Workshops that weld and machine steel parts in fixtures need to press a part down hard, hold it through the work and let it go quickly, many times a shift. Hand clamps tire the operator, and a plain air press drops its load if a hose fails. They need a pneumatic hold-down toggle clamp that stays locked with the air off.

The clamp bolts with M10 bolts to a flat steel fixture, which the user drills to suit. The user fits a pressure pad anywhere along the arm. Parts are lifted out straight upwards, so the open arm must leave the space above them free. Air comes at 6 bar through two hoses with G1/4 fittings. The user's controls read the clamp's position with round 4 mm magnetic switches. Spatter, grinding dust and oil are normal.

The maker is a machining and welding shop that assembles by hand. It can have a few dedicated dies made, but has no automatic assembly line.

"Front edge" below means the front of the clamp's mounting footprint.

| Target | Value |
|---|---|
| Yearly volume | 1,500 |
| Size when closed, length x width x height | at most 520 x 125 x 210 mm |
| Mass | at most 8.5 kg |
| Arm's underside above the fixture, closed | at least 90 mm |
| Holding with the air off, pad within 10 mm of the front edge | at least 16 kN |
| Holding with the air off, pad 100 mm ahead of the front edge | at least 4 kN |
| Pressing force at 6 bar on the close-in pad, over its last 5 mm | at least 3 kN |
| Open position, with a pad 40 mm long | nothing ahead of the front edge |
| Time to open or to close | at most 1 s |
| Air pressure withstood | 8 bar |
| Surroundings | 0 to 50 °C |

## Design

## What the pad does to the linkage

I rate the clamp a little above the brief: 17.7 kN on a pad 5 mm ahead of the front edge, and 4.5 kN at 116.5 mm. The air side is designed for 9 bar.

Four pivots carry the load. Heights are from the fixture, distances from the front edge.

| Pivot | Joins | Behind edge | Height |
|---|---|---|---|
| A | side links to upright | 31.5 | 84 |
| B | side links, inner link, piston rod | 29.9 | 173 |
| C | inner link to arm | 32.1 | 116 |
| D | arm to upright | 71.5 | 124 |

The close-in pad is 76.5 mm from D, so it turns the arm with 17.7 x 76.5 = 1,354 Nm. The inner link resists at 39.7 mm from D and carries 1,354 / 0.0397 = 34 kN. Each side link takes 17 kN. D carries most with the pad at the tip, 16.8 kN.

## Where the cylinder goes

| Option | Sized at the limits | Result |
|---|---|---|
| Upright behind the linkage | 187 body + 88 of rod = 275 high | over 210 |
| Lying, fixed | B rises and falls 45 mm over the stroke | needs an extra slide or link |
| Lying, pivoted at its rear | base 190 longer, 2.0 kg more, 9.5 kg in all | over 8.5 kg |
| Lying, pivoted at its front head | base ends under the head | chosen |

The arm reaches 127 mm ahead of the front edge, which leaves 393 mm behind it for linkage and cylinder. The cylinder overhangs the base and rocks through about 20°. Its lowest corner stays about 16 mm above the fixture.

## A bore between too weak and too wide

Between 5° and 3° from closing, the piston moves 5.9 mm and the close-in pad 2.7 mm.

| Bore | Thrust at 6 bar | Pad force there, without friction | Width |
|---|---|---|---|
| 50 | 1,178 N | 2.6 kN, too little | fits |
| 63 | 1,870 N | 4.1 kN | 112 |
| 80 | 3,016 N | 6.6 kN, ample | 128 over the bracket welds, too wide |

I take 63. The arm opens 92°, which needs 88 mm of stroke.

## Locking past centre

At the closed end B stands 2°, or 3.1 mm, past the line through A and C. The inner link's flat front then meets the end of the arm's slot. The work's reaction presses the linkage harder onto that stop, so no air is needed.

The piston could stop on the head instead, but the locking reaction would then pass through rod, cylinder and brackets. I leave the piston 3.2 mm short of the head. Both stop faces are held to ±0.05 from the link pin's hole. An error of 0.1 between them moves the piston by up to 0.7 mm, less than a quarter of the 3.1.

At the open end the piston meets a polyurethane bumper. A 2 mm duct behind each port limits the speed to an estimated 0.17 m/s.

## Sizing the load path

- **Top bolt, 15 mm.** Half the load acts 15.1 mm from its reaction: 17 kN x 15.1 = 257 Nm, or about 785 MPa. A 12 mm bolt would see 1,515 MPa. The 15 mm bolt must be tempered to a yield near 1,150 MPa.
- **Arm, 35 x 25.** With the pad at the tip, the moment at C is 4.5 x 148.6 = 668 Nm. The two 6.6 mm cheeks, less the pin hole, see about 270 MPa.
- **Inner link, 11.5 thick.** Pressure on the 12 mm pin is 34,000 / (12 x 11.5) = 246 MPa, so the link is case hardened.
- **Side links.** The eyes see about 210 MPa and the waist 137.
- **Upright.** The lower bolt presses on its hole with 34,000 / (15 x 11.5) = 197 MPa. Its foot has a 7 mm fillet weld, at an estimated 150 MPa.
- **Rod, 25 mm.** Its fork straddles the inner link. A 20 mm rod would leave 0.6 mm of metal beside the bolt hole at the slot; this one leaves 3.5.
- **Fixture bolts.** If the front pair took everything, each would carry about 10 kN.

## Pieces, and what each process asks

| Piece | Material | Process | Demand on the shape |
|---|---|---|---|
| Base | S355 | laser cut, drilled | room for weld beads |
| Upright, two brackets | S355 | laser cut from 12 mm, ground to 11.5, welded, then reamed | one outline for all three |
| Clamp bar | 42CrMo4, tempered | milled, slot end broached | slot open at the rear |
| Side links | 42CrMo4 | drop forged, faced, bored | 7° draft, stock on the bosses |
| Inner link | 16MnCr5 | laser cut, case hardened, ground | even thickness |
| Pivot bolts, bar pin, link pin | 42CrMo4 | turned, hardened, ground | chamfers; undercuts below heads |
| Sleeves, bushes | 100Cr6 | turned, hardened, ground | grease grooves |
| Trunnion sleeves | 16MnCr5 | turned, case hardened, ground | plain ring |
| Front head | 6061-T6 | turned and milled from bar | spigot, bush seat and seal groove in one chucking |
| Rear cap, piston | 6061-T6 | turned; cap also milled | grooves to bought seals |
| Barrel | 6063-T6 | extruded, bored, honed | one section, wall thick enough for M5 |
| Rod | C45 | turned, milled, ground, chromed | lead-in for the seal |

The side links and the barrel are the pieces that get dedicated dies. Pivots are reamed after welding, so weld distortion doesn't move them.

## Bought parts

Bought in are the seals, O-rings, bumper, guide ring, magnet, sintered rod bush, screws, washers and lock nuts. The seals are NBR and polyurethane.

## Building it up

1. Weld upright and brackets to the base, with a spacer between the brackets. Ream the pivots and blacken the frame.
2. Press in the bushes and grease them. Pin the inner link into the arm, then the arm onto the upright.
3. Fit bush and seals to the head, pass the rod through, and lock the piston on it.
4. Add barrel and cap, and test for leaks.
5. Hang the cylinder between the brackets on its two sleeves and screws.
6. Put a greased sleeve into the near side link and pass both pivot bolts through it, then through upright and rod. Add the second sleeve, far link, washers and nuts.
7. Cycle the clamp and check the lock without air.

## Against the brief

| Target | Verdict |
|---|---|
| 1,500 a year | not shown; planned with jigs, two sets of dies and hand assembly, but the hours per clamp must be worked out against the shop's capacity |
| 520 x 125 x 210 | met: 466 x 112 x 187 |
| 8.5 kg | met: about 7.5 kg |
| Underside at 90 | met: 100 |
| 16 kN close in, 4 kN at 100 mm | to be tested; sized for 17.7 kN, and 4.5 kN at 116.5 mm, but the weld stress is an estimate |
| Locked with the air off | to be tested; 3.1 mm past centre by geometry |
| 3 kN over the last 5 mm | to be tested; about 4.1 kN before friction |
| Clear when open | met; a pad up to 45 mm long stays behind the front edge |
| 1 s each way | to be tested; estimated 0.6 s |
| 8 bar | to be tested; at 9 bar the barrel's wall under the switch slots sees 0.9 x 31.5 / 4.4 = 6.4 MPa, and each cover screw about 700 N |
| 0 to 50 °C | to be tested |
| Many times a shift | not shown; fatigue of the upright's weld and the pivot bolts must be worked out from the buyer's cycles and loads |
| Spatter, dust and oil | to be tested; the rod seal has a wiper, but rod and pivots are bare and may need a cover |
| M10 bolts, pad along the arm, G1/4 fittings, 4 mm switches | met: four 10.5 mm holes, solid arm to drill ahead of the front edge, G1/4 with 13 mm of full thread, 4.2 mm slots |

Weak spots that stay open:

- The strong pressing force exists only near closing, so the pad must be set with care. Too long a pad prevents locking; too short a one leaves the work loose.
- The pivot bolts work at about two thirds of yield. If the fatigue sum fails, they must be thicker than 15 mm.
- The linkage is an open pinch point. The fixture must supply a fence or two-hand control, which the buyer has yet to confirm.
- A heavy pad needs exhaust throttles as well; I still have to work out from what mass.
- The pivots want oil every month.

design.py (build123d, millimetres) builds the pieces and their assembly, and ends with product, the parts list, where each made piece names the folder of its shop programs. Its other words: bodies: what moves as one, the first standing still; joins: how the copies of a body hold; joints: a tree, each at 0 in the pose drawn; holds_by: the pair that keeps a setting, or hand, or load; flexible: thin and springy; stops: copies that meet at the end of a range; loops: pins that close a linkage; order: each copy with the way it comes from, and how far; show: about six seconds of the product at work; stands: false if it is held, hung or bolted down; mounted: what a wall, door or bench holds; in_place: wound, tied or threaded where it sits; yearly: how many are made in a year; spec: the ratings, loads, sizes and flows of such a product; tolerances: datums, sizes and fits that matter, by piece.

FILE: design.py
"""Heavy pneumatic hold-down toggle clamp: 17.7 kN holding capacity, 63 bore, bar opens 92 degrees."""
from math import acos, atan2, cos, degrees, dist, radians, sin, sqrt, tan

from build123d import *


def polar(origin, radius, angle):
    return (origin[0] + radius * cos(radians(angle)), origin[1] + radius * sin(radians(angle)))


def heading(start, end):
    return degrees(atan2(end[1] - start[1], end[0] - start[0]))


PLAY = 0.05  # running fits
GRIP, BAR_PIN_GRIP = 0.04, 0.03  # press fits
SIDE_PLAY = 0.3  # of a plate in its slot, or a link on its sleeve
BUSH_CLOSE = 0.02  # what a thin bush loses in its bore when it is pressed in
EDGE, FINE_EDGE, THREAD_LEAD = 0.5, 0.3, 1.2  # chamfers

# Base and the three plates that are welded to it, all cut from one outline
BASE_L, BASE_W, BASE_T, BASE_R = 147, 112, 12, 2
MOUNT_D = 10.5  # for M10 fixture bolts
FRONT_MOUNT = (16, 37)
REAR_MOUNT = (112, 20)  # between the brackets, ahead of the cylinder
PLATE_STOCK, PLATE_T, PLATE_W = 12, 11.5, 55  # ground on both faces
PLATE_OUTLINE = [(0, 0, 0), (PLATE_W, 0, 0), (PLATE_W, 39, 8), (44, 47, 7), (83.5, 102.5, 16), (83.5, 124.5, 12.5),
                 (63, 124.5, 13), (35, 90, 6), (27, 90, 6), (0, 66, 6)]  # x, y, corner radius
LOW_HOLE, TIP_HOLE = (30.5, 72), (70.5, 112)
SPARE_HOLE_D, TIP_HOLE_D = 14, 13
UPRIGHT_X, BRACKET_X, BRACKET_GAP = 1, 92, 76
BRACKET_Y = (BRACKET_GAP + PLATE_T) / 2
UPRIGHT_LEG, BRACKET_LEG = 7, 6  # fillet welds along both sides of each plate and round its inner end

# Linkage, closed: A side links on the upright, B top bolt, C inner link in the bar, D bar on the upright, T trunnions
SIDE_LINK_L = 89
INNER_LINK_L = 57  # puts C at the middle of the bar, well below the stop
LEAN = 1  # of the side links at the stop
OVER_CENTRE = 2  # degrees that B stands past the line from A through C
OPENING = 92
A = (UPRIGHT_X + LOW_HOLE[0], BASE_T + LOW_HOLE[1])
D = (UPRIGHT_X + TIP_HOLE[0], BASE_T + TIP_HOLE[1])
T = (BRACKET_X + TIP_HOLE[0], D[1])
B = polar(A, SIDE_LINK_L, 90 + LEAN)
B_ALONG, B_ACROSS = polar((0, 0), SIDE_LINK_L, OVER_CENTRE)
C = polar(A, B_ALONG - sqrt(INNER_LINK_L**2 - B_ACROSS**2), 90 + LEAN - OVER_CENTRE)
TOP_EYE = (B[0] - C[0], B[1] - C[1])

# Links
INNER_LINK_W, STOP_FACE = 27, 16.5  # the inner link's flat front stands this far ahead of C
STOP_FOOT = 8  # it begins this far above C, so that the eye below swings clear of the slot's end
HOLLOW, HOLLOW_LAND = 5, 3  # its back is hollowed between the eyes, to pass over the upright's tip
OIL_HOLE = 2.5  # from the inner link's back into each eye
BOSS_D, BOSS_T, WEB_T, WAIST_W, WEB_END_W = 28, 10, 7, 18.5, 27
DRAFT, FORGE_R, BOSS_R, BOSS_STOCK = 7, 1.5, 2.5, 1  # the bosses are forged high, and faced

# Clamp bar, about pivot D
BAR_H, BAR_W, BAR_TOP, BAR_TIP, BAR_TAIL = 35, 25, 11, -198, 15
SLOT_W = PLATE_T + SIDE_PLAY
BAR_C = (C[0] - D[0], C[1] - D[1])
BAR_STOP = BAR_C[0] - STOP_FACE  # the slot's end is the closing stop

# Pivots
LINK_GAP = 26  # between the side links
PIVOT_D, SIDE_EYE_D = 15, 19  # the bolts' shoulders; the side links' eyes take a hardened bush above and turn on a hardened sleeve below
BOLT_AF, BOLT_HEAD, COLLAR_D, COLLAR_T = 14, 6, 23, 1.5
SHOULDER_L = LINK_GAP + 2 * BOSS_T  # the top nut seats on the shoulder, so that the joint stays free
BOLT_THREAD, BOLT_PITCH, BOLT_STUB = 10, 1.5, 18
BOLT_RELIEF_D, BOLT_RELIEF_L, UNDERCUT_D, UNDERCUT_L = 7.8, 3, PIVOT_D - 0.5, 1.5
SLEEVE_D, SLEEVE_FLANGE = 23, (LINK_GAP - PLATE_T - SIDE_PLAY) / 2
SLEEVE_L = SLEEVE_FLANGE + BOSS_T + SIDE_PLAY  # past the shoulder, so that the lower nut clamps both sleeves to the upright
GREASE_W, GREASE_DEPTH = 1.5, 0.3  # groove in each bush and sleeve, packed at assembly
BAR_PIN_D, BAR_PIN_HEAD_D, BAR_PIN_HEAD, BAR_PIN_ROUND = 10, 13.5, 1, 0.6
BAR_PIN_NECK = 9.6  # grinding undercut
LINK_PIN_D, LINK_PIN_L = 12, BAR_W - 0.5
BAR_BUSH_BORE, LINK_EYE_D = BAR_PIN_D + BAR_PIN_GRIP + PLAY + BUSH_CLOSE, LINK_PIN_D + GRIP + PLAY  # ground to suit the pressed pins
LINK_BUSH_BORE = PIVOT_D + BUSH_CLOSE
TRUNNION_D, TRUNNION_L = TIP_HOLE_D - 0.1, 15
TRUNNION_SEAT_D, TRUNNION_SEAT = TRUNNION_D + 0.02, 6  # a close seat in the head takes the thrust off the screw
TRUNNION_SCREW, TRUNNION_SCREW_L, TRUNNION_BORE, TRUNNION_TAP = 6, 25, 6.6, 12.5  # fitted with thread lock

# Cylinder: z runs rearward along its axis from the trunnions, y is its top
BORE, BARREL_D, BARREL_L = 63, 82, 128
SENSOR_SLOT_D, SENSOR_SLOT_MOUTH, SENSOR_SLOT_R, SENSOR_SLOT_ANGLE = 4.2, 2.6, 38, 8.5  # C-slots for 4 mm round switches
COVER_CIRCLE, COVER_HOLE = 73, 5.5  # four screws through each cover into the barrel's wall
COVER_SCREW, COVER_PITCH, COVER_SCREW_L, COVER_TAP = 5, 0.8, 35, 13  # fitted with thread lock
SOCKET_DEPTH = 0.55  # of a screw's diameter
HEAD_FRONT, NECK_END, HEAD_REAR = -14.5, 16.5, 20.5
HEAD_H, NECK_W, FLANGE_W, NOSE_R, NECK_R = 82, 74, 82, 6, 2
CAP_D, CAP_L, CAP_AF, CAP_PORT_FLAT, CAP_PORT_ANGLE = 85, 24, 70, 40.5, 20
RECESS_D, RECESS = 9, HEAD_REAR - HEAD_FRONT - CAP_L  # over the head's screws, which are as long as the cap's
CAP_Z = HEAD_REAR + BARREL_L
PORT_D, PORT_PITCH, PORT_DEPTH = 13.16, 1.337, 16.5  # G1/4, ISO 228; 13 of full thread
HEAD_PORT_Z = 6  # on the underside

# Inside the cylinder
SPIGOT_L, SPIGOT_D, LEAD_IN, LEAD_ANGLE = 7, BORE - 0.1, 2, 20
COVER_RING, COVER_GROOVE, COVER_GROOVE_AT = (60, 2), 2.7, 2.5  # groove root (the ring is stretched 3% onto it) and cord, groove width, land before it
THROTTLE_D, THROTTLE_R = 2, 22.5  # each port's duct; the exhaust chokes in it and holds the piston to 0.17 m/s
PORT_CORE, PORT_CORE_DEPTH = 11.8, 20
BUMPER_D, BUMPER_BORE, BUMPER_T, BUMPER_PROUD = 44, 32, 5, 2  # takes the 1 J that is left at the open end
BUMPER_BEAD_D, BUMPER_BEAD, BUMPER_ROOM, BUMPER_NOTCH = 47, 2, 0.5, (4, 1)  # the bead snaps into the cap; air passes by the notches
DRILL_POINT, TAP_RUN_OUT = 140, 2
ROD_D, ROD_PLAY, ROD_CLEAR = 25, 0.08, 25.5  # the play leaves room for the chrome
BUSH_D, BUSH_L = 32, 20  # seat H7; the bush is sold oversize and drawn so
SEAL_D, SEAL_H, SEAL_GROOVE, SEAL_LIP = 33, 5, 6, 0.3
MOUTH_D, MOUTH_L, MOUTH_CHAMFER = 29, 3, 1.5
PISTON_D, PISTON_L, PISTON_BORE = BORE - 0.6, 21, 14
PISTON_SEAL_ID, PISTON_SEAL_H, PISTON_GROOVE = 53, 4, 4.4
STUB_RING, STUB_GROOVE_D = (14, 2), 17
MAGNET_D, MAGNET_ID, MAGNET_W, GUIDE_ID, GUIDE_W, GUIDE_GAP = 62, 54, 4, 60, 5, 2
MAGNET_AT, PISTON_SEAL_AT, GUIDE_AT = 1.8, 7.8, 14
NUT_RECESS_D, NUT_RECESS, CAP_POCKET = 30, 8, 14
STUB_THREAD, STUB_PITCH, STUB_L, RELIEF_D, RELIEF_L = 12, 1.75, 32, 9.5, 3.5
SEAL_LEAD = 3  # taper that leads the rod through its seal
RING_PLAY = 0.1  # beside magnet and guide ring

# Standard fasteners
WASHER_M10, WASHER_M12 = (25, 10.5, 4), (24, 13, 2.5)  # DIN 7349 and ISO 7089: outside, bore, thickness
NUT_M10, NUT_M12 = (10, 16, 8.4, 11.4), (12, 18, 10.8, 14.4)  # ISO 7040: thread, across flats, hexagon, height
SOCKET_M5, SOCKET_M6 = (8.5, 4), (10, 5)  # ISO 4762: head, key

# The rod's fork, before and behind the top bolt
FORK_TIP, FORK_DEPTH, FORK_CHAMFER = 12.5, 22, 2

# The open position sets the stroke; there the piston meets the bumper
C_OPEN = polar(D, dist(D, C), heading(D, C) - OPENING)
SPAN_OPEN = dist(A, C_OPEN)
B_OPEN = polar(A, SIDE_LINK_L, heading(A, C_OPEN) - degrees(acos((SIDE_LINK_L**2 + SPAN_OPEN**2 - INNER_LINK_L**2) / (2 * SIDE_LINK_L * SPAN_OPEN))))
TILT = -heading(B, T)
REACH = dist(B, T)
STROKE = REACH - dist(B_OPEN, T)
BUMPER_Z = CAP_Z - SPIGOT_L - BUMPER_PROUD
PISTON_Z = BUMPER_Z - PISTON_L - STROKE
ROD_L = REACH + PISTON_Z  # top bolt to piston shoulder
PISTON_SEAT = PISTON_L - NUT_RECESS
SEAT_END = ROD_L + PISTON_SEAT - 1.5
SPIGOT_END = HEAD_REAR + SPIGOT_L
THROTTLE_L = SPIGOT_END - HEAD_PORT_Z - PORT_CORE / 3
SCREWS = [polar((0, 0), COVER_CIRCLE / 2, angle) for angle in range(45, 360, 90)]
MOUNTS = [(x, side * y) for x, y in (FRONT_MOUNT, REAR_MOUNT) for side in (-1, 1)]
UP = (Align.CENTER, Align.CENTER, Align.MIN)
DOWN = (Align.CENTER, Align.CENTER, Align.MAX)


def turned(profile):
    """Revolves a list of (diameter, z) about z."""
    with BuildPart() as body:
        with BuildSketch(Plane.XZ):
            Polygon(*[(d / 2, z) for d, z in profile], align=None)
        revolve(axis=Axis.Z)
    return body.part


def groove(root_d, z, width, outer_d=BORE + 2):
    return turned([(root_d, z), (outer_d, z), (outer_d, z + width), (root_d, z + width)])


def make_ring(outside, bore, length, edge=EDGE):
    with BuildPart() as ring:
        Cylinder(outside / 2, length, align=UP)
        Hole(bore / 2)
        if edge:
            chamfer(ring.edges().filter_by(GeomType.CIRCLE), edge)
    return ring.part


def make_base():
    with BuildPart() as base:
        with BuildSketch():
            RectangleRounded(BASE_L, BASE_W, BASE_R, align=(Align.MIN, Align.CENTER))
        extrude(amount=BASE_T)
        with Locations(*[(x, y, BASE_T) for x, y in MOUNTS]):
            CounterSinkHole(MOUNT_D / 2, MOUNT_D / 2 + EDGE, counter_sink_angle=90)
    return base.part


def frame_plate(low_hole_d):
    with BuildPart() as plate:
        with BuildSketch() as outline:
            Polygon(*[corner[:2] for corner in PLATE_OUTLINE], align=None)
            for x, y, radius in PLATE_OUTLINE:
                if radius:
                    fillet(outline.vertices().sort_by_distance((x, y, 0))[0], radius)
        extrude(amount=PLATE_T / 2, both=True)
        with Locations(LOW_HOLE):
            Hole(low_hole_d / 2)
        with Locations(TIP_HOLE):
            Hole(TIP_HOLE_D / 2)
    return plate.part


def make_upright():
    return frame_plate(PIVOT_D)


def make_cylinder_bracket():
    return frame_plate(SPARE_HOLE_D)


def make_weld(leg):
    """The bead round a plate's foot: along both sides and round the end at +x; the other end lies at the base's edge."""
    with BuildPart() as bead:
        with BuildSketch():
            RectangleRounded(PLATE_W + 2 * leg, PLATE_T + 2 * leg, leg + EDGE)
        extrude(amount=leg, taper=45)
        Box(PLATE_W, PLATE_T, leg, align=UP, mode=Mode.SUBTRACT)
        split(bisect_by=Plane.YZ.offset(EDGE - PLATE_W / 2))
    return bead.part


def make_clamp_bar():
    with BuildPart() as bar:
        with BuildSketch():
            with Locations((BAR_TAIL - BAR_H / 2, BAR_TOP - BAR_H / 2)):
                Rectangle(BAR_TAIL - BAR_H / 2 - BAR_TIP, BAR_H, align=(Align.MAX, Align.CENTER))
                Circle(BAR_H / 2)
        extrude(amount=BAR_W / 2, both=True)
        Hole(BAR_PIN_D / 2)
        with Locations(BAR_C):
            Hole(LINK_PIN_D / 2)
        chamfer(bar.edges().filter_by(Axis.Z, reverse=True), EDGE)
        with Locations((BAR_STOP, 0)):
            Box(BAR_TAIL - BAR_STOP, 2 * BAR_H, SLOT_W, align=(Align.MIN, Align.CENTER, Align.CENTER), mode=Mode.SUBTRACT)
    return bar.part


def make_side_link_forging():
    eye, boss_h = SIDE_LINK_L / 2, BOSS_T / 2 + BOSS_STOCK
    with BuildPart() as link:
        with BuildSketch():
            with BuildLine():
                for side in (-1, 1):
                    ThreePointArc((-eye, side * WEB_END_W / 2), (0, side * WAIST_W / 2), (eye, side * WEB_END_W / 2))
                    Line((side * eye, -WEB_END_W / 2), (side * eye, WEB_END_W / 2))
            make_face()
        extrude(amount=WEB_T / 2, taper=DRAFT)
        fillet(link.edges().group_by(Axis.Z)[-1].sort_by(SortBy.LENGTH)[-2:], FORGE_R)
        with Locations((-eye, 0), (eye, 0)):
            Cone(BOSS_D / 2, BOSS_D / 2 - boss_h * tan(radians(DRAFT)), boss_h, align=UP)
        fillet(link.edges().group_by(Axis.Z)[-1], BOSS_R)
        mirror(about=Plane.XY)
    return link.part


def make_side_link():
    with BuildPart() as link:
        add(make_side_link_forging())
        Box(2 * SIDE_LINK_L, 2 * BOSS_D, BOSS_T, mode=Mode.INTERSECT)
        with GridLocations(SIDE_LINK_L, 0, 2, 1):
            Hole(SIDE_EYE_D / 2)
    return link.part


def make_inner_link():
    back, foot, top = INNER_LINK_W - STOP_FACE, (-STOP_FACE, STOP_FOOT), INNER_LINK_L
    tangent = polar((0, 0), back, heading((0, 0), foot) + degrees(acos(back / dist((0, 0), foot))))
    with BuildPart() as link:
        with BuildSketch():
            with BuildLine():
                Polyline(tangent, foot, (-STOP_FACE, top))
                RadiusArc((-STOP_FACE, top), (back, top), INNER_LINK_W / 2)
                Line((back, top), (back, top - HOLLOW_LAND))
                ThreePointArc((back, top - HOLLOW_LAND), (back - HOLLOW, top / 2), (back, HOLLOW_LAND))
                Line((back, HOLLOW_LAND), (back, 0))
                RadiusArc((back, 0), tangent, back)
            make_face()
        extrude(amount=PLATE_T / 2, both=True)
        Hole(LINK_EYE_D / 2)
        with Locations(TOP_EYE):
            Hole(PIVOT_D / 2)
        with Locations(Plane.YZ.offset(back)), Locations((0, 0), (TOP_EYE[1], 0)):
            Hole(OIL_HOLE / 2, back)
    return link.part


def make_pivot_bolt():
    shank, tip = PIVOT_D - PLAY, -SHOULDER_L - BOLT_STUB
    with BuildPart() as bolt:
        Cylinder(COLLAR_D / 2, COLLAR_T, align=UP)
        with Locations((0, 0, COLLAR_T)):
            add(hexagon(BOLT_AF, BOLT_HEAD))
        Cylinder(shank / 2, SHOULDER_L, align=DOWN)
        chamfer(bolt.edges().sort_by(Axis.Z)[0], EDGE)
        Cylinder(BOLT_THREAD / 2, -tip, align=DOWN)
        chamfer(bolt.edges().sort_by(Axis.Z)[0], THREAD_LEAD)
        add(groove(UNDERCUT_D, -UNDERCUT_L, UNDERCUT_L), mode=Mode.SUBTRACT)
        add(groove(BOLT_RELIEF_D, -SHOULDER_L - BOLT_RELIEF_L, BOLT_RELIEF_L), mode=Mode.SUBTRACT)
    return bolt.part


JOURNAL_D = SIDE_EYE_D - PLAY
SLEEVE_GROOVES = [(JOURNAL_D - 2 * GREASE_DEPTH, z, GREASE_W) for z in (SLEEVE_FLANGE, (SLEEVE_FLANGE + SLEEVE_L - GREASE_W) / 2)]  # the first is the grinding undercut


def make_pivot_sleeve():
    with BuildPart() as sleeve:
        Cylinder(SLEEVE_D / 2, SLEEVE_FLANGE, align=UP)
        Cylinder(JOURNAL_D / 2, SLEEVE_L, align=UP)
        Hole(PIVOT_D / 2)
        ends = sleeve.edges().filter_by(GeomType.CIRCLE).group_by(Axis.Z)
        chamfer(ends[0] + ends[-1], FINE_EDGE)
        for sizes in SLEEVE_GROOVES:
            add(groove(*sizes), mode=Mode.SUBTRACT)
    return sleeve.part


def hard_bush(seat_d, bore, length):
    with BuildPart() as bush:
        add(make_ring(seat_d + GRIP, bore, length, FINE_EDGE))
        with Locations((0, 0, length / 2)):
            Cylinder(bore / 2 + GREASE_DEPTH, GREASE_W, mode=Mode.SUBTRACT)
    return bush.part


def make_link_bush():
    return hard_bush(SIDE_EYE_D, LINK_BUSH_BORE, BOSS_T)


def make_bar_bush():
    return hard_bush(TIP_HOLE_D, BAR_BUSH_BORE, PLATE_T)


def make_bar_pin():
    with BuildPart() as pin:
        Cylinder(BAR_PIN_HEAD_D / 2, BAR_PIN_HEAD, align=UP)
        fillet(pin.edges().sort_by(Axis.Z)[-1], BAR_PIN_ROUND)
        Cylinder((BAR_PIN_D + BAR_PIN_GRIP) / 2, BAR_W, align=DOWN)
        chamfer(pin.edges().sort_by(Axis.Z)[0], EDGE)
        add(groove(BAR_PIN_NECK, -UNDERCUT_L, UNDERCUT_L), mode=Mode.SUBTRACT)
    return pin.part


def make_link_pin():
    with BuildPart() as pin:
        Cylinder((LINK_PIN_D + GRIP) / 2, LINK_PIN_L, align=UP)
        chamfer(pin.edges().filter_by(GeomType.CIRCLE), EDGE)
    return pin.part


def make_trunnion():
    return make_ring(TRUNNION_D, TRUNNION_BORE, TRUNNION_L, FINE_EDGE)


def spigot(z, way):
    """A cover's spigot with its O-ring groove, standing on the face at z."""
    land, end = COVER_GROOVE_AT, SPIGOT_L
    profile = [(0, 0), (SPIGOT_D, 0), (SPIGOT_D, land), (COVER_RING[0], land), (COVER_RING[0], land + COVER_GROOVE),
               (SPIGOT_D, land + COVER_GROOVE), (SPIGOT_D, end - EDGE), (SPIGOT_D - 2 * EDGE, end), (0, end)]
    return turned([(d, z + way * h) for d, h in profile])


def drilled(*steps):
    """A blind hole down from z = 0: (diameter, depth) of each step, then the drill's point."""
    profile, top = [(0, 0)], 0
    for d, depth in steps:
        profile += [(d, -top), (d, -depth)]
        top = depth
    return turned(profile + [(0, -top - d / 2 / tan(radians(DRILL_POINT / 2)))])


def make_front_head():
    seal_z, bush_z = HEAD_FRONT + MOUTH_L, SPIGOT_END - BUSH_L
    with BuildPart() as head:
        with BuildSketch(Plane.XZ) as plan:
            with Locations((0, HEAD_FRONT)):
                Rectangle(NECK_W, NECK_END - HEAD_FRONT, align=(Align.CENTER, Align.MIN))
            with Locations((0, NECK_END)):
                Rectangle(FLANGE_W, HEAD_REAR - NECK_END, align=(Align.CENTER, Align.MIN))
            fillet(plan.vertices().group_by(Axis.Y)[1].sort_by(Axis.X)[1:3], NECK_R)
            fillet(plan.vertices().group_by(Axis.Y)[0], NOSE_R)
        extrude(amount=HEAD_H / 2, both=True)
        with BuildSketch(Plane.XY.offset(HEAD_FRONT)) as flange:
            Rectangle(FLANGE_W, HEAD_H)
            chamfer(flange.vertices(), (FLANGE_W - NECK_W) / 2)
        extrude(amount=HEAD_REAR - HEAD_FRONT, mode=Mode.INTERSECT)
        add(spigot(HEAD_REAR, 1))
        add(turned([(0, HEAD_FRONT), (MOUTH_D + 2 * MOUTH_CHAMFER, HEAD_FRONT), (MOUTH_D, HEAD_FRONT + MOUTH_CHAMFER), (MOUTH_D, seal_z),
                    (SEAL_D, seal_z), (SEAL_D, seal_z + SEAL_GROOVE), (ROD_CLEAR, seal_z + SEAL_GROOVE), (ROD_CLEAR, bush_z), (BUSH_D, bush_z),
                    (BUSH_D, SPIGOT_END - EDGE), (BUSH_D + 2 * EDGE, SPIGOT_END), (0, SPIGOT_END)]), mode=Mode.SUBTRACT)
        with Locations(Plane.XY.offset(HEAD_FRONT).reverse()), Locations(*SCREWS):
            CounterSinkHole(RECESS_D / 2, RECESS_D / 2 + EDGE, RECESS, 90)
            Hole(COVER_HOLE / 2)
        with Locations(Plane.YZ.offset(NECK_W / 2), Plane.ZY.offset(NECK_W / 2)):
            Hole(TRUNNION_SEAT_D / 2, TRUNNION_SEAT)
            add(drilled((TRUNNION_SCREW, TRUNNION_SEAT + TRUNNION_TAP), (TRUNNION_SCREW - 1, TRUNNION_SEAT + TRUNNION_TAP + TAP_RUN_OUT)), mode=Mode.SUBTRACT)
        with Locations(Plane((0, -HEAD_H / 2, HEAD_PORT_Z), z_dir=(0, -1, 0))):
            add(drilled((PORT_D, PORT_DEPTH), (PORT_CORE, PORT_CORE_DEPTH)), mode=Mode.SUBTRACT)
        with Locations((0, -THROTTLE_R, SPIGOT_END)):
            Hole(THROTTLE_D / 2, THROTTLE_L)
    return head.part


def barrel_section():
    with BuildSketch() as section:
        Circle(BARREL_D / 2)
        for start in (-SENSOR_SLOT_ANGLE, SENSOR_SLOT_ANGLE):
            with PolarLocations(SENSOR_SLOT_R, 2, start):
                Circle(SENSOR_SLOT_D / 2, mode=Mode.SUBTRACT)
                Rectangle(SENSOR_SLOT_D, SENSOR_SLOT_MOUTH, align=(Align.MIN, Align.CENTER), mode=Mode.SUBTRACT)
    return section.sketch


def make_barrel():
    mouth = BORE + 2 * LEAD_IN * tan(radians(LEAD_ANGLE))
    with BuildPart() as barrel:
        extrude(barrel_section(), BARREL_L)
        add(turned([(0, 0), (mouth, 0), (BORE, LEAD_IN), (BORE, BARREL_L - LEAD_IN), (mouth, BARREL_L), (0, BARREL_L)]), mode=Mode.SUBTRACT)
        with Locations(Plane.XY.reverse(), Plane.XY.offset(BARREL_L)), Locations(*SCREWS):
            add(drilled((COVER_SCREW, COVER_TAP), (COVER_SCREW - COVER_PITCH, COVER_TAP + TAP_RUN_OUT)), mode=Mode.SUBTRACT)
    return barrel.part


CAP_PORT_WAY = (*polar((0, 0), 1, 90 + CAP_PORT_ANGLE), 0)
BUMPER_SEAT = BUMPER_T - BUMPER_PROUD


def make_rear_cap():
    port = Plane(Vector(CAP_PORT_WAY) * CAP_PORT_FLAT + (0, 0, CAP_L / 2), z_dir=CAP_PORT_WAY)
    with BuildPart() as cap:
        with BuildSketch():
            Circle(CAP_D / 2)
            Rectangle(CAP_AF, CAP_D + 2, mode=Mode.INTERSECT)
        extrude(amount=CAP_L)
        split(bisect_by=port, keep=Keep.BOTTOM)
        add(spigot(0, -1))
        with Locations(Plane.XY.offset(-SPIGOT_L).reverse()):
            CounterBoreHole(NUT_RECESS_D / 2, (BUMPER_D + BUMPER_ROOM) / 2, BUMPER_SEAT, SPIGOT_L + CAP_POCKET)
        with Locations((0, 0, BUMPER_SEAT - SPIGOT_L)):
            Cylinder((BUMPER_BEAD_D + BUMPER_ROOM) / 2, BUMPER_BEAD, align=DOWN, mode=Mode.SUBTRACT)
        with Locations(*SCREWS):
            Hole(COVER_HOLE / 2)
        with Locations(port):
            add(drilled((PORT_D, PORT_DEPTH), (PORT_CORE, PORT_CORE_DEPTH), (THROTTLE_D, CAP_PORT_FLAT - NUT_RECESS_D / 2 + EDGE)), mode=Mode.SUBTRACT)
    return cap.part


def make_piston_rod():
    d, seat, end = ROD_D - ROD_PLAY, PISTON_BORE - PLAY, ROD_L + STUB_L
    with BuildPart() as rod:
        add(turned([(0, -FORK_TIP), (d - 2 * FORK_CHAMFER, -FORK_TIP), (d, FORK_CHAMFER - FORK_TIP), (d, ROD_L - SEAL_LEAD), (d - 2, ROD_L),
                    (seat, ROD_L), (seat, SEAT_END - LEAD_IN), (seat - 1, SEAT_END), (STUB_THREAD, SEAT_END),
                    (STUB_THREAD, end - THREAD_LEAD), (STUB_THREAD - 2 * THREAD_LEAD, end), (0, end)]))
        add(groove(RELIEF_D, SEAT_END, RELIEF_L), mode=Mode.SUBTRACT)
        with Locations((0, 0, FORK_DEPTH)):
            Box(SLOT_W, 2 * ROD_D, FORK_DEPTH + FORK_TIP, align=DOWN, mode=Mode.SUBTRACT)
        with Locations(Plane.YZ):
            Hole(PIVOT_D / 2)
    return rod.part


PISTON_GROOVES = [(MAGNET_ID, MAGNET_AT, MAGNET_W + 2 * RING_PLAY), (PISTON_SEAL_ID, PISTON_SEAL_AT, PISTON_GROOVE), (GUIDE_ID, GUIDE_AT, GUIDE_W + 2 * RING_PLAY)]


def make_piston():
    with BuildPart() as piston:
        Cylinder(PISTON_D / 2, PISTON_L, align=UP)
        chamfer(piston.edges().filter_by(GeomType.CIRCLE), EDGE)
        with Locations((0, 0, PISTON_L)):
            CounterBoreHole(PISTON_BORE / 2, NUT_RECESS_D / 2, NUT_RECESS)
        Cylinder(STUB_GROOVE_D / 2, COVER_GROOVE, align=UP, mode=Mode.SUBTRACT)
        for sizes in PISTON_GROOVES:
            add(groove(*sizes), mode=Mode.SUBTRACT)
    return piston.part


# Seals and fasteners
def make_o_ring(bore, cord):
    with BuildPart() as ring:
        Torus((bore + cord) / 2, cord / 2)
    return ring.part


def make_rod_seal():
    """U-cup with a wiper lip; the heel lies on z = 0, the lips open to the pressure."""
    inner, outer, middle = ROD_D - 2 * SEAL_LIP, SEAL_D + 2 * SEAL_LIP, (ROD_D + SEAL_D) / 2
    return turned([(middle, SEAL_H / 2), (middle - 2, SEAL_H), (inner, SEAL_H), (ROD_CLEAR, SEAL_H / 2), (ROD_CLEAR, 0), (inner, 0.5 - MOUTH_L),
                   (MOUTH_D - 2, 0.5 - MOUTH_L), (MOUTH_D, 0), (SEAL_D, 0), (SEAL_D, SEAL_H / 2), (outer, SEAL_H), (middle + 2, SEAL_H)])


def make_piston_seal():
    """Two U-cups heel to heel in one ring, about z = 0: the air presses only the lips on its own side."""
    inner, outer, middle, h = PISTON_SEAL_ID - 2 * SEAL_LIP, BORE + 2 * SEAL_LIP, (PISTON_SEAL_ID + BORE) / 2, PISTON_SEAL_H / 2
    cup = [(PISTON_SEAL_ID + 1, 0), (inner, h), (inner + 1.5, h), (middle, h / 3), (outer - 1.5, h), (outer, h), (BORE - 1, 0)]
    return turned(cup + [(d, -z) for d, z in cup[-2:0:-1]])


def make_bumper():
    with BuildPart() as bumper:
        Cylinder(BUMPER_D / 2, BUMPER_T, align=UP)
        with Locations((0, 0, BUMPER_T)):
            Cylinder(BUMPER_BEAD_D / 2, BUMPER_BEAD, align=DOWN)
        Hole(BUMPER_BORE / 2)
        Box(BUMPER_BEAD_D, *BUMPER_NOTCH, align=UP, mode=Mode.SUBTRACT)
    return bumper.part


def make_guide_ring():
    with BuildPart() as ring:
        add(make_ring(BORE - PLAY, GUIDE_ID, GUIDE_W, 0))
        Box(GUIDE_GAP, BORE, 2 * GUIDE_W, align=(Align.CENTER, Align.MIN, Align.CENTER), mode=Mode.SUBTRACT)
    return ring.part


def hexagon(across_flats, height):
    corners = across_flats / cos(radians(30))
    bevel = (corners - across_flats) / 2 * tan(radians(30))
    with BuildPart() as head:
        with BuildSketch():
            RegularPolygon(across_flats / 2, 6, major_radius=False)
        extrude(amount=height)
        add(turned([(0, 0), (corners + 1, 0), (corners + 1, height - bevel - 0.6), (across_flats - 1, height), (0, height)]), mode=Mode.INTERSECT)
    return head.part


def make_lock_nut(d, across_flats, hexagon_h, height):
    with BuildPart() as nut:
        add(hexagon(across_flats, hexagon_h))
        Cylinder(0.46 * across_flats, height, align=UP)
        Hole(d / 2)
    return nut.part


def make_socket_screw(d, length, head_d, key):
    with BuildPart() as screw:
        Cylinder(head_d / 2, d, align=UP)
        Cylinder(d / 2, length, align=DOWN)
        ends = screw.edges().filter_by(GeomType.CIRCLE).sort_by(Axis.Z)
        chamfer([ends[0], ends[-1]], EDGE)
        with BuildSketch(Plane.XY.offset(d)):
            RegularPolygon(key / 2, 6, major_radius=False)
        extrude(amount=-SOCKET_DEPTH * d, mode=Mode.SUBTRACT)
    return screw.part


def at(point, y=0, turn=0, far=False):
    """A place on a pivot: the piece's z points to the near side, or to the far one."""
    return Pos(point[0], y, point[1]) * Rot(-90 if far else 90, 0, 0) * Rot(0, 0, turn)


AXIS = (cos(radians(TILT)), 0, -sin(radians(TILT)))
CYLINDER = Plane((T[0], 0, T[1]), x_dir=(0, 1, 0), z_dir=AXIS).location
LINK_Y = (LINK_GAP + BOSS_T) / 2
BOLTS = [(A, PLATE_T / 2 + SLEEVE_L, 30), (B, SHOULDER_L / 2, 10)]  # pivot, half the grip, turn of the hexagon
TRUNNION_Y = NECK_W / 2 - TRUNNION_SEAT


def on_axis(z, x=0, y=0):
    return CYLINDER * Pos(x, y, z)


if __name__ == "__main__":
    bracket, side_link, link_bush, sleeve, trunnion = make_cylinder_bracket(), make_side_link(), make_link_bush(), make_pivot_sleeve(), make_trunnion()
    bolt, washer, nut = make_pivot_bolt(), make_ring(*WASHER_M10, 0), make_lock_nut(*NUT_M10)
    cover_screw, trunnion_screw = make_socket_screw(COVER_SCREW, COVER_SCREW_L, *SOCKET_M5), make_socket_screw(TRUNNION_SCREW, TRUNNION_SCREW_L, *SOCKET_M6)
    cover_ring, ring_z = make_o_ring(*COVER_RING), COVER_GROOVE_AT + COVER_GROOVE / 2
    assembly = Compound(children=[
        Location() * make_base(),  # Base-1
        at((UPRIGHT_X, BASE_T)) * make_upright(),  # Upright-1
        *[at((BRACKET_X, BASE_T), y) * bracket for y in (-BRACKET_Y, BRACKET_Y)],  # Cylinder bracket
        Pos(UPRIGHT_X + PLATE_W / 2, 0, BASE_T) * make_weld(UPRIGHT_LEG),  # Upright weld-1
        *[Pos(BRACKET_X + PLATE_W / 2, y, BASE_T) * Rot(0, 0, 180) * make_weld(BRACKET_LEG) for y in (-BRACKET_Y, BRACKET_Y)],  # Bracket weld
        at(D, PLATE_T / 2) * make_bar_bush(),  # Bar bush-1
        at(D) * make_clamp_bar(),  # Clamp bar-1
        at(D, -BAR_W / 2) * make_bar_pin(),  # Bar pin-1
        at(C, LINK_PIN_L / 2) * make_link_pin(),  # Link pin-1
        at(C) * make_inner_link(),  # Inner link-1
        *[at(polar(A, SIDE_LINK_L / 2, heading(A, B)), y, heading(A, B)) * side_link for y in (-LINK_Y, LINK_Y)],  # Side link
        *[at(B, y + BOSS_T / 2) * link_bush for y in (-LINK_Y, LINK_Y)],  # Link bush
        *[at(A, side * PLATE_T / 2, far=side > 0) * sleeve for side in (-1, 1)],  # Pivot sleeve
        *[at(pivot, -y, turn) * bolt for pivot, y, turn in BOLTS],  # Pivot bolt
        *[at(pivot, y, far=True) * washer for pivot, y, _ in BOLTS],  # Pivot washer
        *[at(pivot, y + WASHER_M10[2], far=True) * nut for pivot, y, _ in BOLTS],  # Pivot nut
        on_axis(0) * make_front_head(),  # Front head-1
        on_axis(HEAD_REAR) * make_barrel(),  # Barrel-1
        on_axis(CAP_Z) * make_rear_cap(),  # Rear cap-1
        on_axis(BUMPER_Z) * make_bumper(),  # Bumper-1
        *[on_axis(z, x, y) * Rot(flip, 0, 0) * cover_screw for z, flip in ((HEAD_FRONT + RECESS, 180), (CAP_Z + CAP_L, 0)) for x, y in SCREWS],  # Cover screw
        *[on_axis(z) * cover_ring for z in (HEAD_REAR + ring_z, CAP_Z - ring_z)],  # Cover O-ring
        on_axis(SPIGOT_END - BUSH_L) * make_ring(BUSH_D + GRIP, ROD_D, BUSH_L),  # Rod bush-1
        on_axis(HEAD_FRONT + MOUTH_L) * make_rod_seal(),  # Rod seal-1
        *[at(T, side * TRUNNION_Y, far=side > 0) * trunnion for side in (-1, 1)],  # Trunnion
        *[at(T, side * (TRUNNION_Y + TRUNNION_L), far=side > 0) * trunnion_screw for side in (-1, 1)],  # Trunnion screw
        on_axis(-REACH) * make_piston_rod(),  # Piston rod-1
        on_axis(PISTON_Z) * make_piston(),  # Piston-1
        on_axis(PISTON_Z + COVER_GROOVE / 2) * make_o_ring(*STUB_RING),  # Rod O-ring-1
        on_axis(PISTON_Z + MAGNET_AT + RING_PLAY) * make_ring(MAGNET_D, MAGNET_ID, MAGNET_W, 0),  # Magnet ring-1
        on_axis(PISTON_Z + PISTON_SEAL_AT + PISTON_GROOVE / 2) * make_piston_seal(),  # Piston seal-1
        on_axis(PISTON_Z + GUIDE_AT + RING_PLAY) * make_guide_ring(),  # Guide ring-1
        on_axis(PISTON_Z + PISTON_SEAT) * make_ring(*WASHER_M12, 0),  # Piston washer-1
        on_axis(PISTON_Z + PISTON_SEAT + WASHER_M12[2]) * make_lock_nut(*NUT_M12),  # Piston nut-1
    ])


def spot(z, x=0, y=0):
    return list(on_axis(z, x, y).position)


def hinge(name, on, moves, pivot, **more):
    return {"name": name, "type": "hinge", "on": on, "moves": moves, "at": [pivot[0], 0, pivot[1]], "axis": [0, 1, 0], **more}


def made(folder, material, finish="blackened steel", **more):
    return {"folder": folder, "material": material, "finish": finish, **more}


def thread(male, d, pitch, start, end):
    return {"male": male, "d": d, "pitch": pitch, "from": list(start), "to": list(end)}


def put(way, travel, *copies):
    return {"put": list(copies), "from": list(way), "travel": travel}


NEAR, FAR, ABOVE, REAR, FRONT = (0, -1, 0), (0, 1, 0), (0, 0, 1), AXIS, [-v for v in AXIS]
THRUST, PAD_X = 1870, -5  # newtons at 6 bar; the innermost place for a pad
HOLDS = [(PAD_X, 17700), (D[0] + BAR_TIP + 10, 4500)]  # holding capacity with the pad innermost, and at the tip
S355, CR_MO, CASE, ALU = "structural steel S355", "alloy steel 42CrMo4", "case-hardening steel 16MnCr5", "aluminium 6061-T6"
BEARING_STEEL = "bearing steel 100Cr6"
PLATES, WELDS = ["Upright-1", "Cylinder bracket-1", "Cylinder bracket-2"], ["Upright weld-1", "Bracket weld-1", "Bracket weld-2"]
COVER_SCREWS = [f"Cover screw-{n}" for n in range(1, 9)]

product = {
    "name": "Pneumatic hold-down toggle clamp",
    "yearly": 1500,
    "pieces": {
        "Base": made("base", S355),
        "Upright": made("upright", S355),
        "Cylinder bracket": made("cylinder_bracket", S355),
        "Clamp bar": made("clamp_bar", CR_MO),  # tempered flat, 30 HRC as sold; the user drills it for a spindle or pad
        "Side link": made("side_link", CR_MO),
        "Inner link": made("inner_link", CASE),
        "Pivot bolt": made("pivot_bolt", CR_MO, threads=[thread(True, BOLT_THREAD, BOLT_PITCH, (0, 0, -SHOULDER_L - BOLT_RELIEF_L), (0, 0, -SHOULDER_L - BOLT_STUB))]),
        "Pivot sleeve": made("pivot_sleeve", BEARING_STEEL),
        "Bar bush": made("bar_bush", BEARING_STEEL),
        "Link bush": made("link_bush", BEARING_STEEL),
        "Bar pin": made("bar_pin", CR_MO),
        "Link pin": made("link_pin", CR_MO),
        "Trunnion": made("trunnion", CASE),
        "Front head": made("front_head", ALU, "aluminium", threads=[
            *[thread(False, TRUNNION_SCREW, 1, (side * TRUNNION_Y, 0, 0), (side * (TRUNNION_Y - TRUNNION_TAP), 0, 0)) for side in (-1, 1)],
            thread(False, PORT_D, PORT_PITCH, (0, -HEAD_H / 2, HEAD_PORT_Z), (0, PORT_DEPTH - HEAD_H / 2, HEAD_PORT_Z))]),
        "Barrel": made("barrel", "aluminium 6063-T6", "aluminium", threads=[
            thread(False, COVER_SCREW, COVER_PITCH, (x, y, z), (x, y, abs(z - COVER_TAP))) for z in (0, BARREL_L) for x, y in SCREWS]),
        "Rear cap": made("rear_cap", ALU, "aluminium", threads=[
            thread(False, PORT_D, PORT_PITCH, *[Vector(CAP_PORT_WAY) * r + (0, 0, CAP_L / 2) for r in (CAP_PORT_FLAT, CAP_PORT_FLAT - PORT_DEPTH)])]),
        "Piston rod": made("piston_rod", "steel C45", "chrome", threads=[thread(True, STUB_THREAD, STUB_PITCH, (0, 0, SEAT_END + RELIEF_L), (0, 0, ROD_L + STUB_L))]),
        "Piston": made("piston", ALU, "aluminium"),
        **{f"{plate} weld": {"bought": f"MIG filler wire G3Si1, laid as a fillet of leg {leg}", "material": "steel", "finish": "blackened steel"}
           for plate, leg in (("Upright", UPRIGHT_LEG), ("Bracket", BRACKET_LEG))},
        "Cover screw": {"bought": "ISO4762 M5x35", "finish": "zinc steel"},
        "Pivot washer": {"bought": "heavy washer DIN 7349, 10.5 x 25 x 4", "material": "steel", "finish": "blackened steel", "grams": 13},
        "Pivot nut": {"bought": "ISO7040 M10", "finish": "blackened steel"},
        "Trunnion screw": {"bought": "ISO4762 M6x25", "finish": "blackened steel"},
        "Piston nut": {"bought": "ISO7040 M12"},
        "Piston washer": {"bought": "ISO7089 M12"},
        "Cover O-ring": {"bought": "ORING 58x2", "material": "rubber NBR"},
        "Rod O-ring": {"bought": "ORING 14x2", "material": "rubber NBR"},
        "Piston seal": {"bought": "pneumatic piston lip seal 63 x 53 x 4, double u-cup, greased, 12 bar", "material": "rubber NBR", "finish": "black rubber", "grams": 3},
        "Bumper": {"bought": "cylinder end bumper 44 x 32 x 5, polyurethane 90 Shore A", "material": "rubber PU", "finish": "yellow rubber", "grams": 5},
        "Rod seal": {"bought": "pneumatic rod seal with wiper 25 x 33 x 5, polyurethane u-cup, 16 bar", "material": "rubber PU", "finish": "black rubber", "grams": 2},
        "Rod bush": {"bought": "sintered bronze bush 25 x 32 x 20", "material": "sintered bronze SINT-A50, oil-soaked", "finish": "bronze", "grams": 41},
        "Guide ring": {"bought": "split piston guide ring 63 x 60 x 5", "material": "acetal (POM)", "finish": "white plastic", "grams": 2, "flexible": True},
        "Magnet ring": {"bought": "flexible piston magnet ring 62 x 54 x 4", "material": "rubber NBR, ferrite filled", "finish": "brown rubber", "grams": 11},
    },
    "bodies": {
        "frame": ["Base-1", "Upright-1", "Cylinder bracket-1", "Cylinder bracket-2", "Upright weld-1", "Bracket weld-1", "Bracket weld-2",
                  "Bar bush-1", "Pivot sleeve-1", "Pivot sleeve-2", "Pivot bolt-1", "Pivot washer-1", "Pivot nut-1"],
        "bar": ["Clamp bar-1", "Bar pin-1", "Link pin-1"],
        "inner link": ["Inner link-1"],
        "side links": ["Side link-1", "Side link-2", "Link bush-1", "Link bush-2", "Pivot bolt-2", "Pivot washer-2", "Pivot nut-2"],  # the top bolt is free to turn in its hardened eyes
        "cylinder": ["Front head-1", "Barrel-1", "Rear cap-1", "Bumper-1", "Rod bush-1", "Rod seal-1", *COVER_SCREWS,
                     *[f"{name}-{n}" for name in ("Cover O-ring", "Trunnion", "Trunnion screw") for n in (1, 2)]],
        "rod": ["Piston rod-1", "Piston-1", "Rod O-ring-1", "Magnet ring-1", "Piston seal-1", "Guide ring-1", "Piston washer-1", "Piston nut-1"],
    },
    "joins": [
        *[[copy, "Base-1", "weld"] for copy in PLATES + WELDS],  # MIG in a jig with a spacer between the brackets, the two sides of each plate in turn
        ["Bar bush-1", "Upright-1", "press"], ["Bar pin-1", "Clamp bar-1", "press"], ["Link pin-1", "Clamp bar-1", "press"],
        *[[f"Link bush-{n}", f"Side link-{n}", "press"] for n in (1, 2)],
        ["Rod bush-1", "Front head-1", "press"], ["Bumper-1", "Rear cap-1", "snap"],
    ],
    "joints": [
        hinge("rock", "frame", "cylinder", T),
        {"name": "stroke", "type": "slide", "on": "cylinder", "moves": "rod", "at": spot(0), "axis": FRONT, "range": [-STROKE, 0],
         "holds_by": ["Piston seal-1", "Barrel-1"]},  # idle, the seal's friction holds it; clamped, the work presses it onto the stop past centre
        hinge("swing", "frame", "side links", A),
        hinge("lift", "frame", "bar", D),
        hinge("toggle", "bar", "inner link", C),
    ],
    "loops": [
        {"between": ["rod", "side links"], "at": [B[0], 0, B[1]], "axis": [0, 1, 0]},
        {"between": ["inner link", "side links"], "at": [B[0], 0, B[1]], "axis": [0, 1, 0]},
    ],
    "stops": [
        {"joint": "stroke", "at": 0, "between": ["Inner link-1", "Clamp bar-1"]},
        {"joint": "stroke", "at": -STROKE, "between": ["Piston-1", "Bumper-1"]},
    ],
    "order": [
        {"put": ["Base-1"]},
        put(ABOVE, 20, *PLATES),
        {"put": WELDS, "in_place": "poured"},  # laid molten
        put(NEAR, 15, "Bar bush-1"),
        {"group": "bar", "steps": [{"put": ["Clamp bar-1"]}, put(ABOVE, 40, "Inner link-1"), put(NEAR, 25, "Link pin-1")]},
        put(ABOVE, 45, "@bar"),
        put(NEAR, 25, "Bar pin-1"),
        {"group": "cylinder", "steps": [
            {"put": ["Front head-1"]},
            put(REAR, 30, "Rod bush-1"),
            put(FRONT, 12, "Rod seal-1"),
            put(REAR, 10, "Cover O-ring-1"),
            put(FRONT, 90, "Piston rod-1"),
            {"group": "piston", "steps": [{"put": ["Piston-1"]}, put(FRONT, 12, "Magnet ring-1"), put(REAR, 20, "Piston seal-1"), put(REAR, 12, "Guide ring-1"), put(FRONT, 6, "Rod O-ring-1")]},
            put(REAR, 40, "@piston"),
            put(REAR, 25, "Piston washer-1"),
            put(REAR, 25, "Piston nut-1"),
            put(REAR, 50, "Barrel-1"),
            put(FRONT, 50, *COVER_SCREWS[:4]),
            {"group": "cap", "steps": [{"put": ["Rear cap-1"]}, put(FRONT, 10, "Cover O-ring-2", "Bumper-1")]},
            put(REAR, 12, "@cap"),
            put(REAR, 40, *COVER_SCREWS[4:]),
        ]},
        put(REAR, 60, "@cylinder"),
        put(NEAR, 20, "Trunnion-1"), put(FAR, 20, "Trunnion-2"),
        put(NEAR, 25, "Trunnion screw-1"), put(FAR, 25, "Trunnion screw-2"),
        {"group": "near link", "steps": [{"put": ["Side link-1"]}, put(NEAR, 15, "Link bush-1"), put(FAR, 15, "Pivot sleeve-1"),
                                         put(NEAR, 70, "Pivot bolt-1", "Pivot bolt-2")]},
        put(NEAR, 60, "@near link"),
        put(FAR, 40, "Pivot sleeve-2"),
        {"group": "far link", "steps": [{"put": ["Side link-2"]}, put(FAR, 15, "Link bush-2")]},
        put(FAR, 30, "@far link"),
        put(FAR, 20, "Pivot washer-1", "Pivot washer-2"),
        put(FAR, 20, "Pivot nut-1", "Pivot nut-2"),
    ],
    "show": [{"move": {"stroke": -STROKE}, "seconds": 1.5}, {"move": {"stroke": 0}, "seconds": 1.5}] * 2,
    "tolerances": {
        "Front head": {"general": "ISO 2768-mK", "features": [
            {"at": [0, BUSH_D / 2, SPIGOT_END - BUSH_L / 2], "size": "H7"},
            *[{"at": [side * (TRUNNION_Y + TRUNNION_SEAT / 2), TRUNNION_SEAT_D / 2, 0], "size": "H7", "position": 0.05} for side in (-1, 1)]]},
        "Clamp bar": {"general": "ISO 2768-mK", "datums": [[BAR_TIP / 2, 0, BAR_W / 2], [BAR_C[0], BAR_C[1] + LINK_PIN_D / 2, SLOT_W - 2], [BAR_TIP / 2, BAR_TOP, 0]],
                      "features": [{"at": [BAR_STOP, 0, 0], "place": 0.05}]},
        "Inner link": {"general": "ISO 2768-mK", "datums": [[0, INNER_LINK_L / 2, PLATE_T / 2], [0, LINK_EYE_D / 2, 0], [TOP_EYE[0], TOP_EYE[1] + PIVOT_D / 2, 0]],
                       "features": [{"at": [-STOP_FACE, INNER_LINK_L / 2, 0], "place": 0.05}]},
    },
    "stands": False,
    "mounted": ["Base-1"],
    "spec": {
        "size": [466, BASE_W, 187], "grams": 7500,
        "mates": [["Rear cap-1", "G1/4 port", spot(CAP_Z + CAP_L / 2, *polar((0, 0), CAP_PORT_FLAT, 90 + CAP_PORT_ANGLE)),
                   list((CYLINDER * Rot(0, 0, CAP_PORT_ANGLE)).y_axis.direction)],
                  ["Front head-1", "G1/4 port", spot(HEAD_PORT_Z, 0, -HEAD_H / 2), list(-CYLINDER.y_axis.direction)]],
        "work": [{"drive": "stroke", "by": "fluid", "out": "lift", "travel": OPENING, "newtons": 2 * THRUST * (D[0] - PAD_X), "rated": THRUST}],
        "loads": [*[{"on": "Clamp bar-1", "newtons": newtons, "way": [0, 0, 1], "at": [x, 0, D[1] + BAR_TOP - BAR_H]} for x, newtons in HOLDS], {"in": "Barrel-1", "bar": 9}],
        "flows": [{"of": "air", "bar": 6, "in": spot(CAP_Z + CAP_L / 2, *polar((0, 0), CAP_PORT_FLAT - 2, 90 + CAP_PORT_ANGLE)), "out": spot(CAP_Z - SPIGOT_L - 5, 0, 20), "bore": THROTTLE_D},
                  {"of": "air", "bar": 6, "in": spot(HEAD_PORT_Z, 0, 2 - HEAD_H / 2), "out": spot(SPIGOT_END + 1, 0, -THROTTLE_R), "bore": THROTTLE_D}],
    },
}
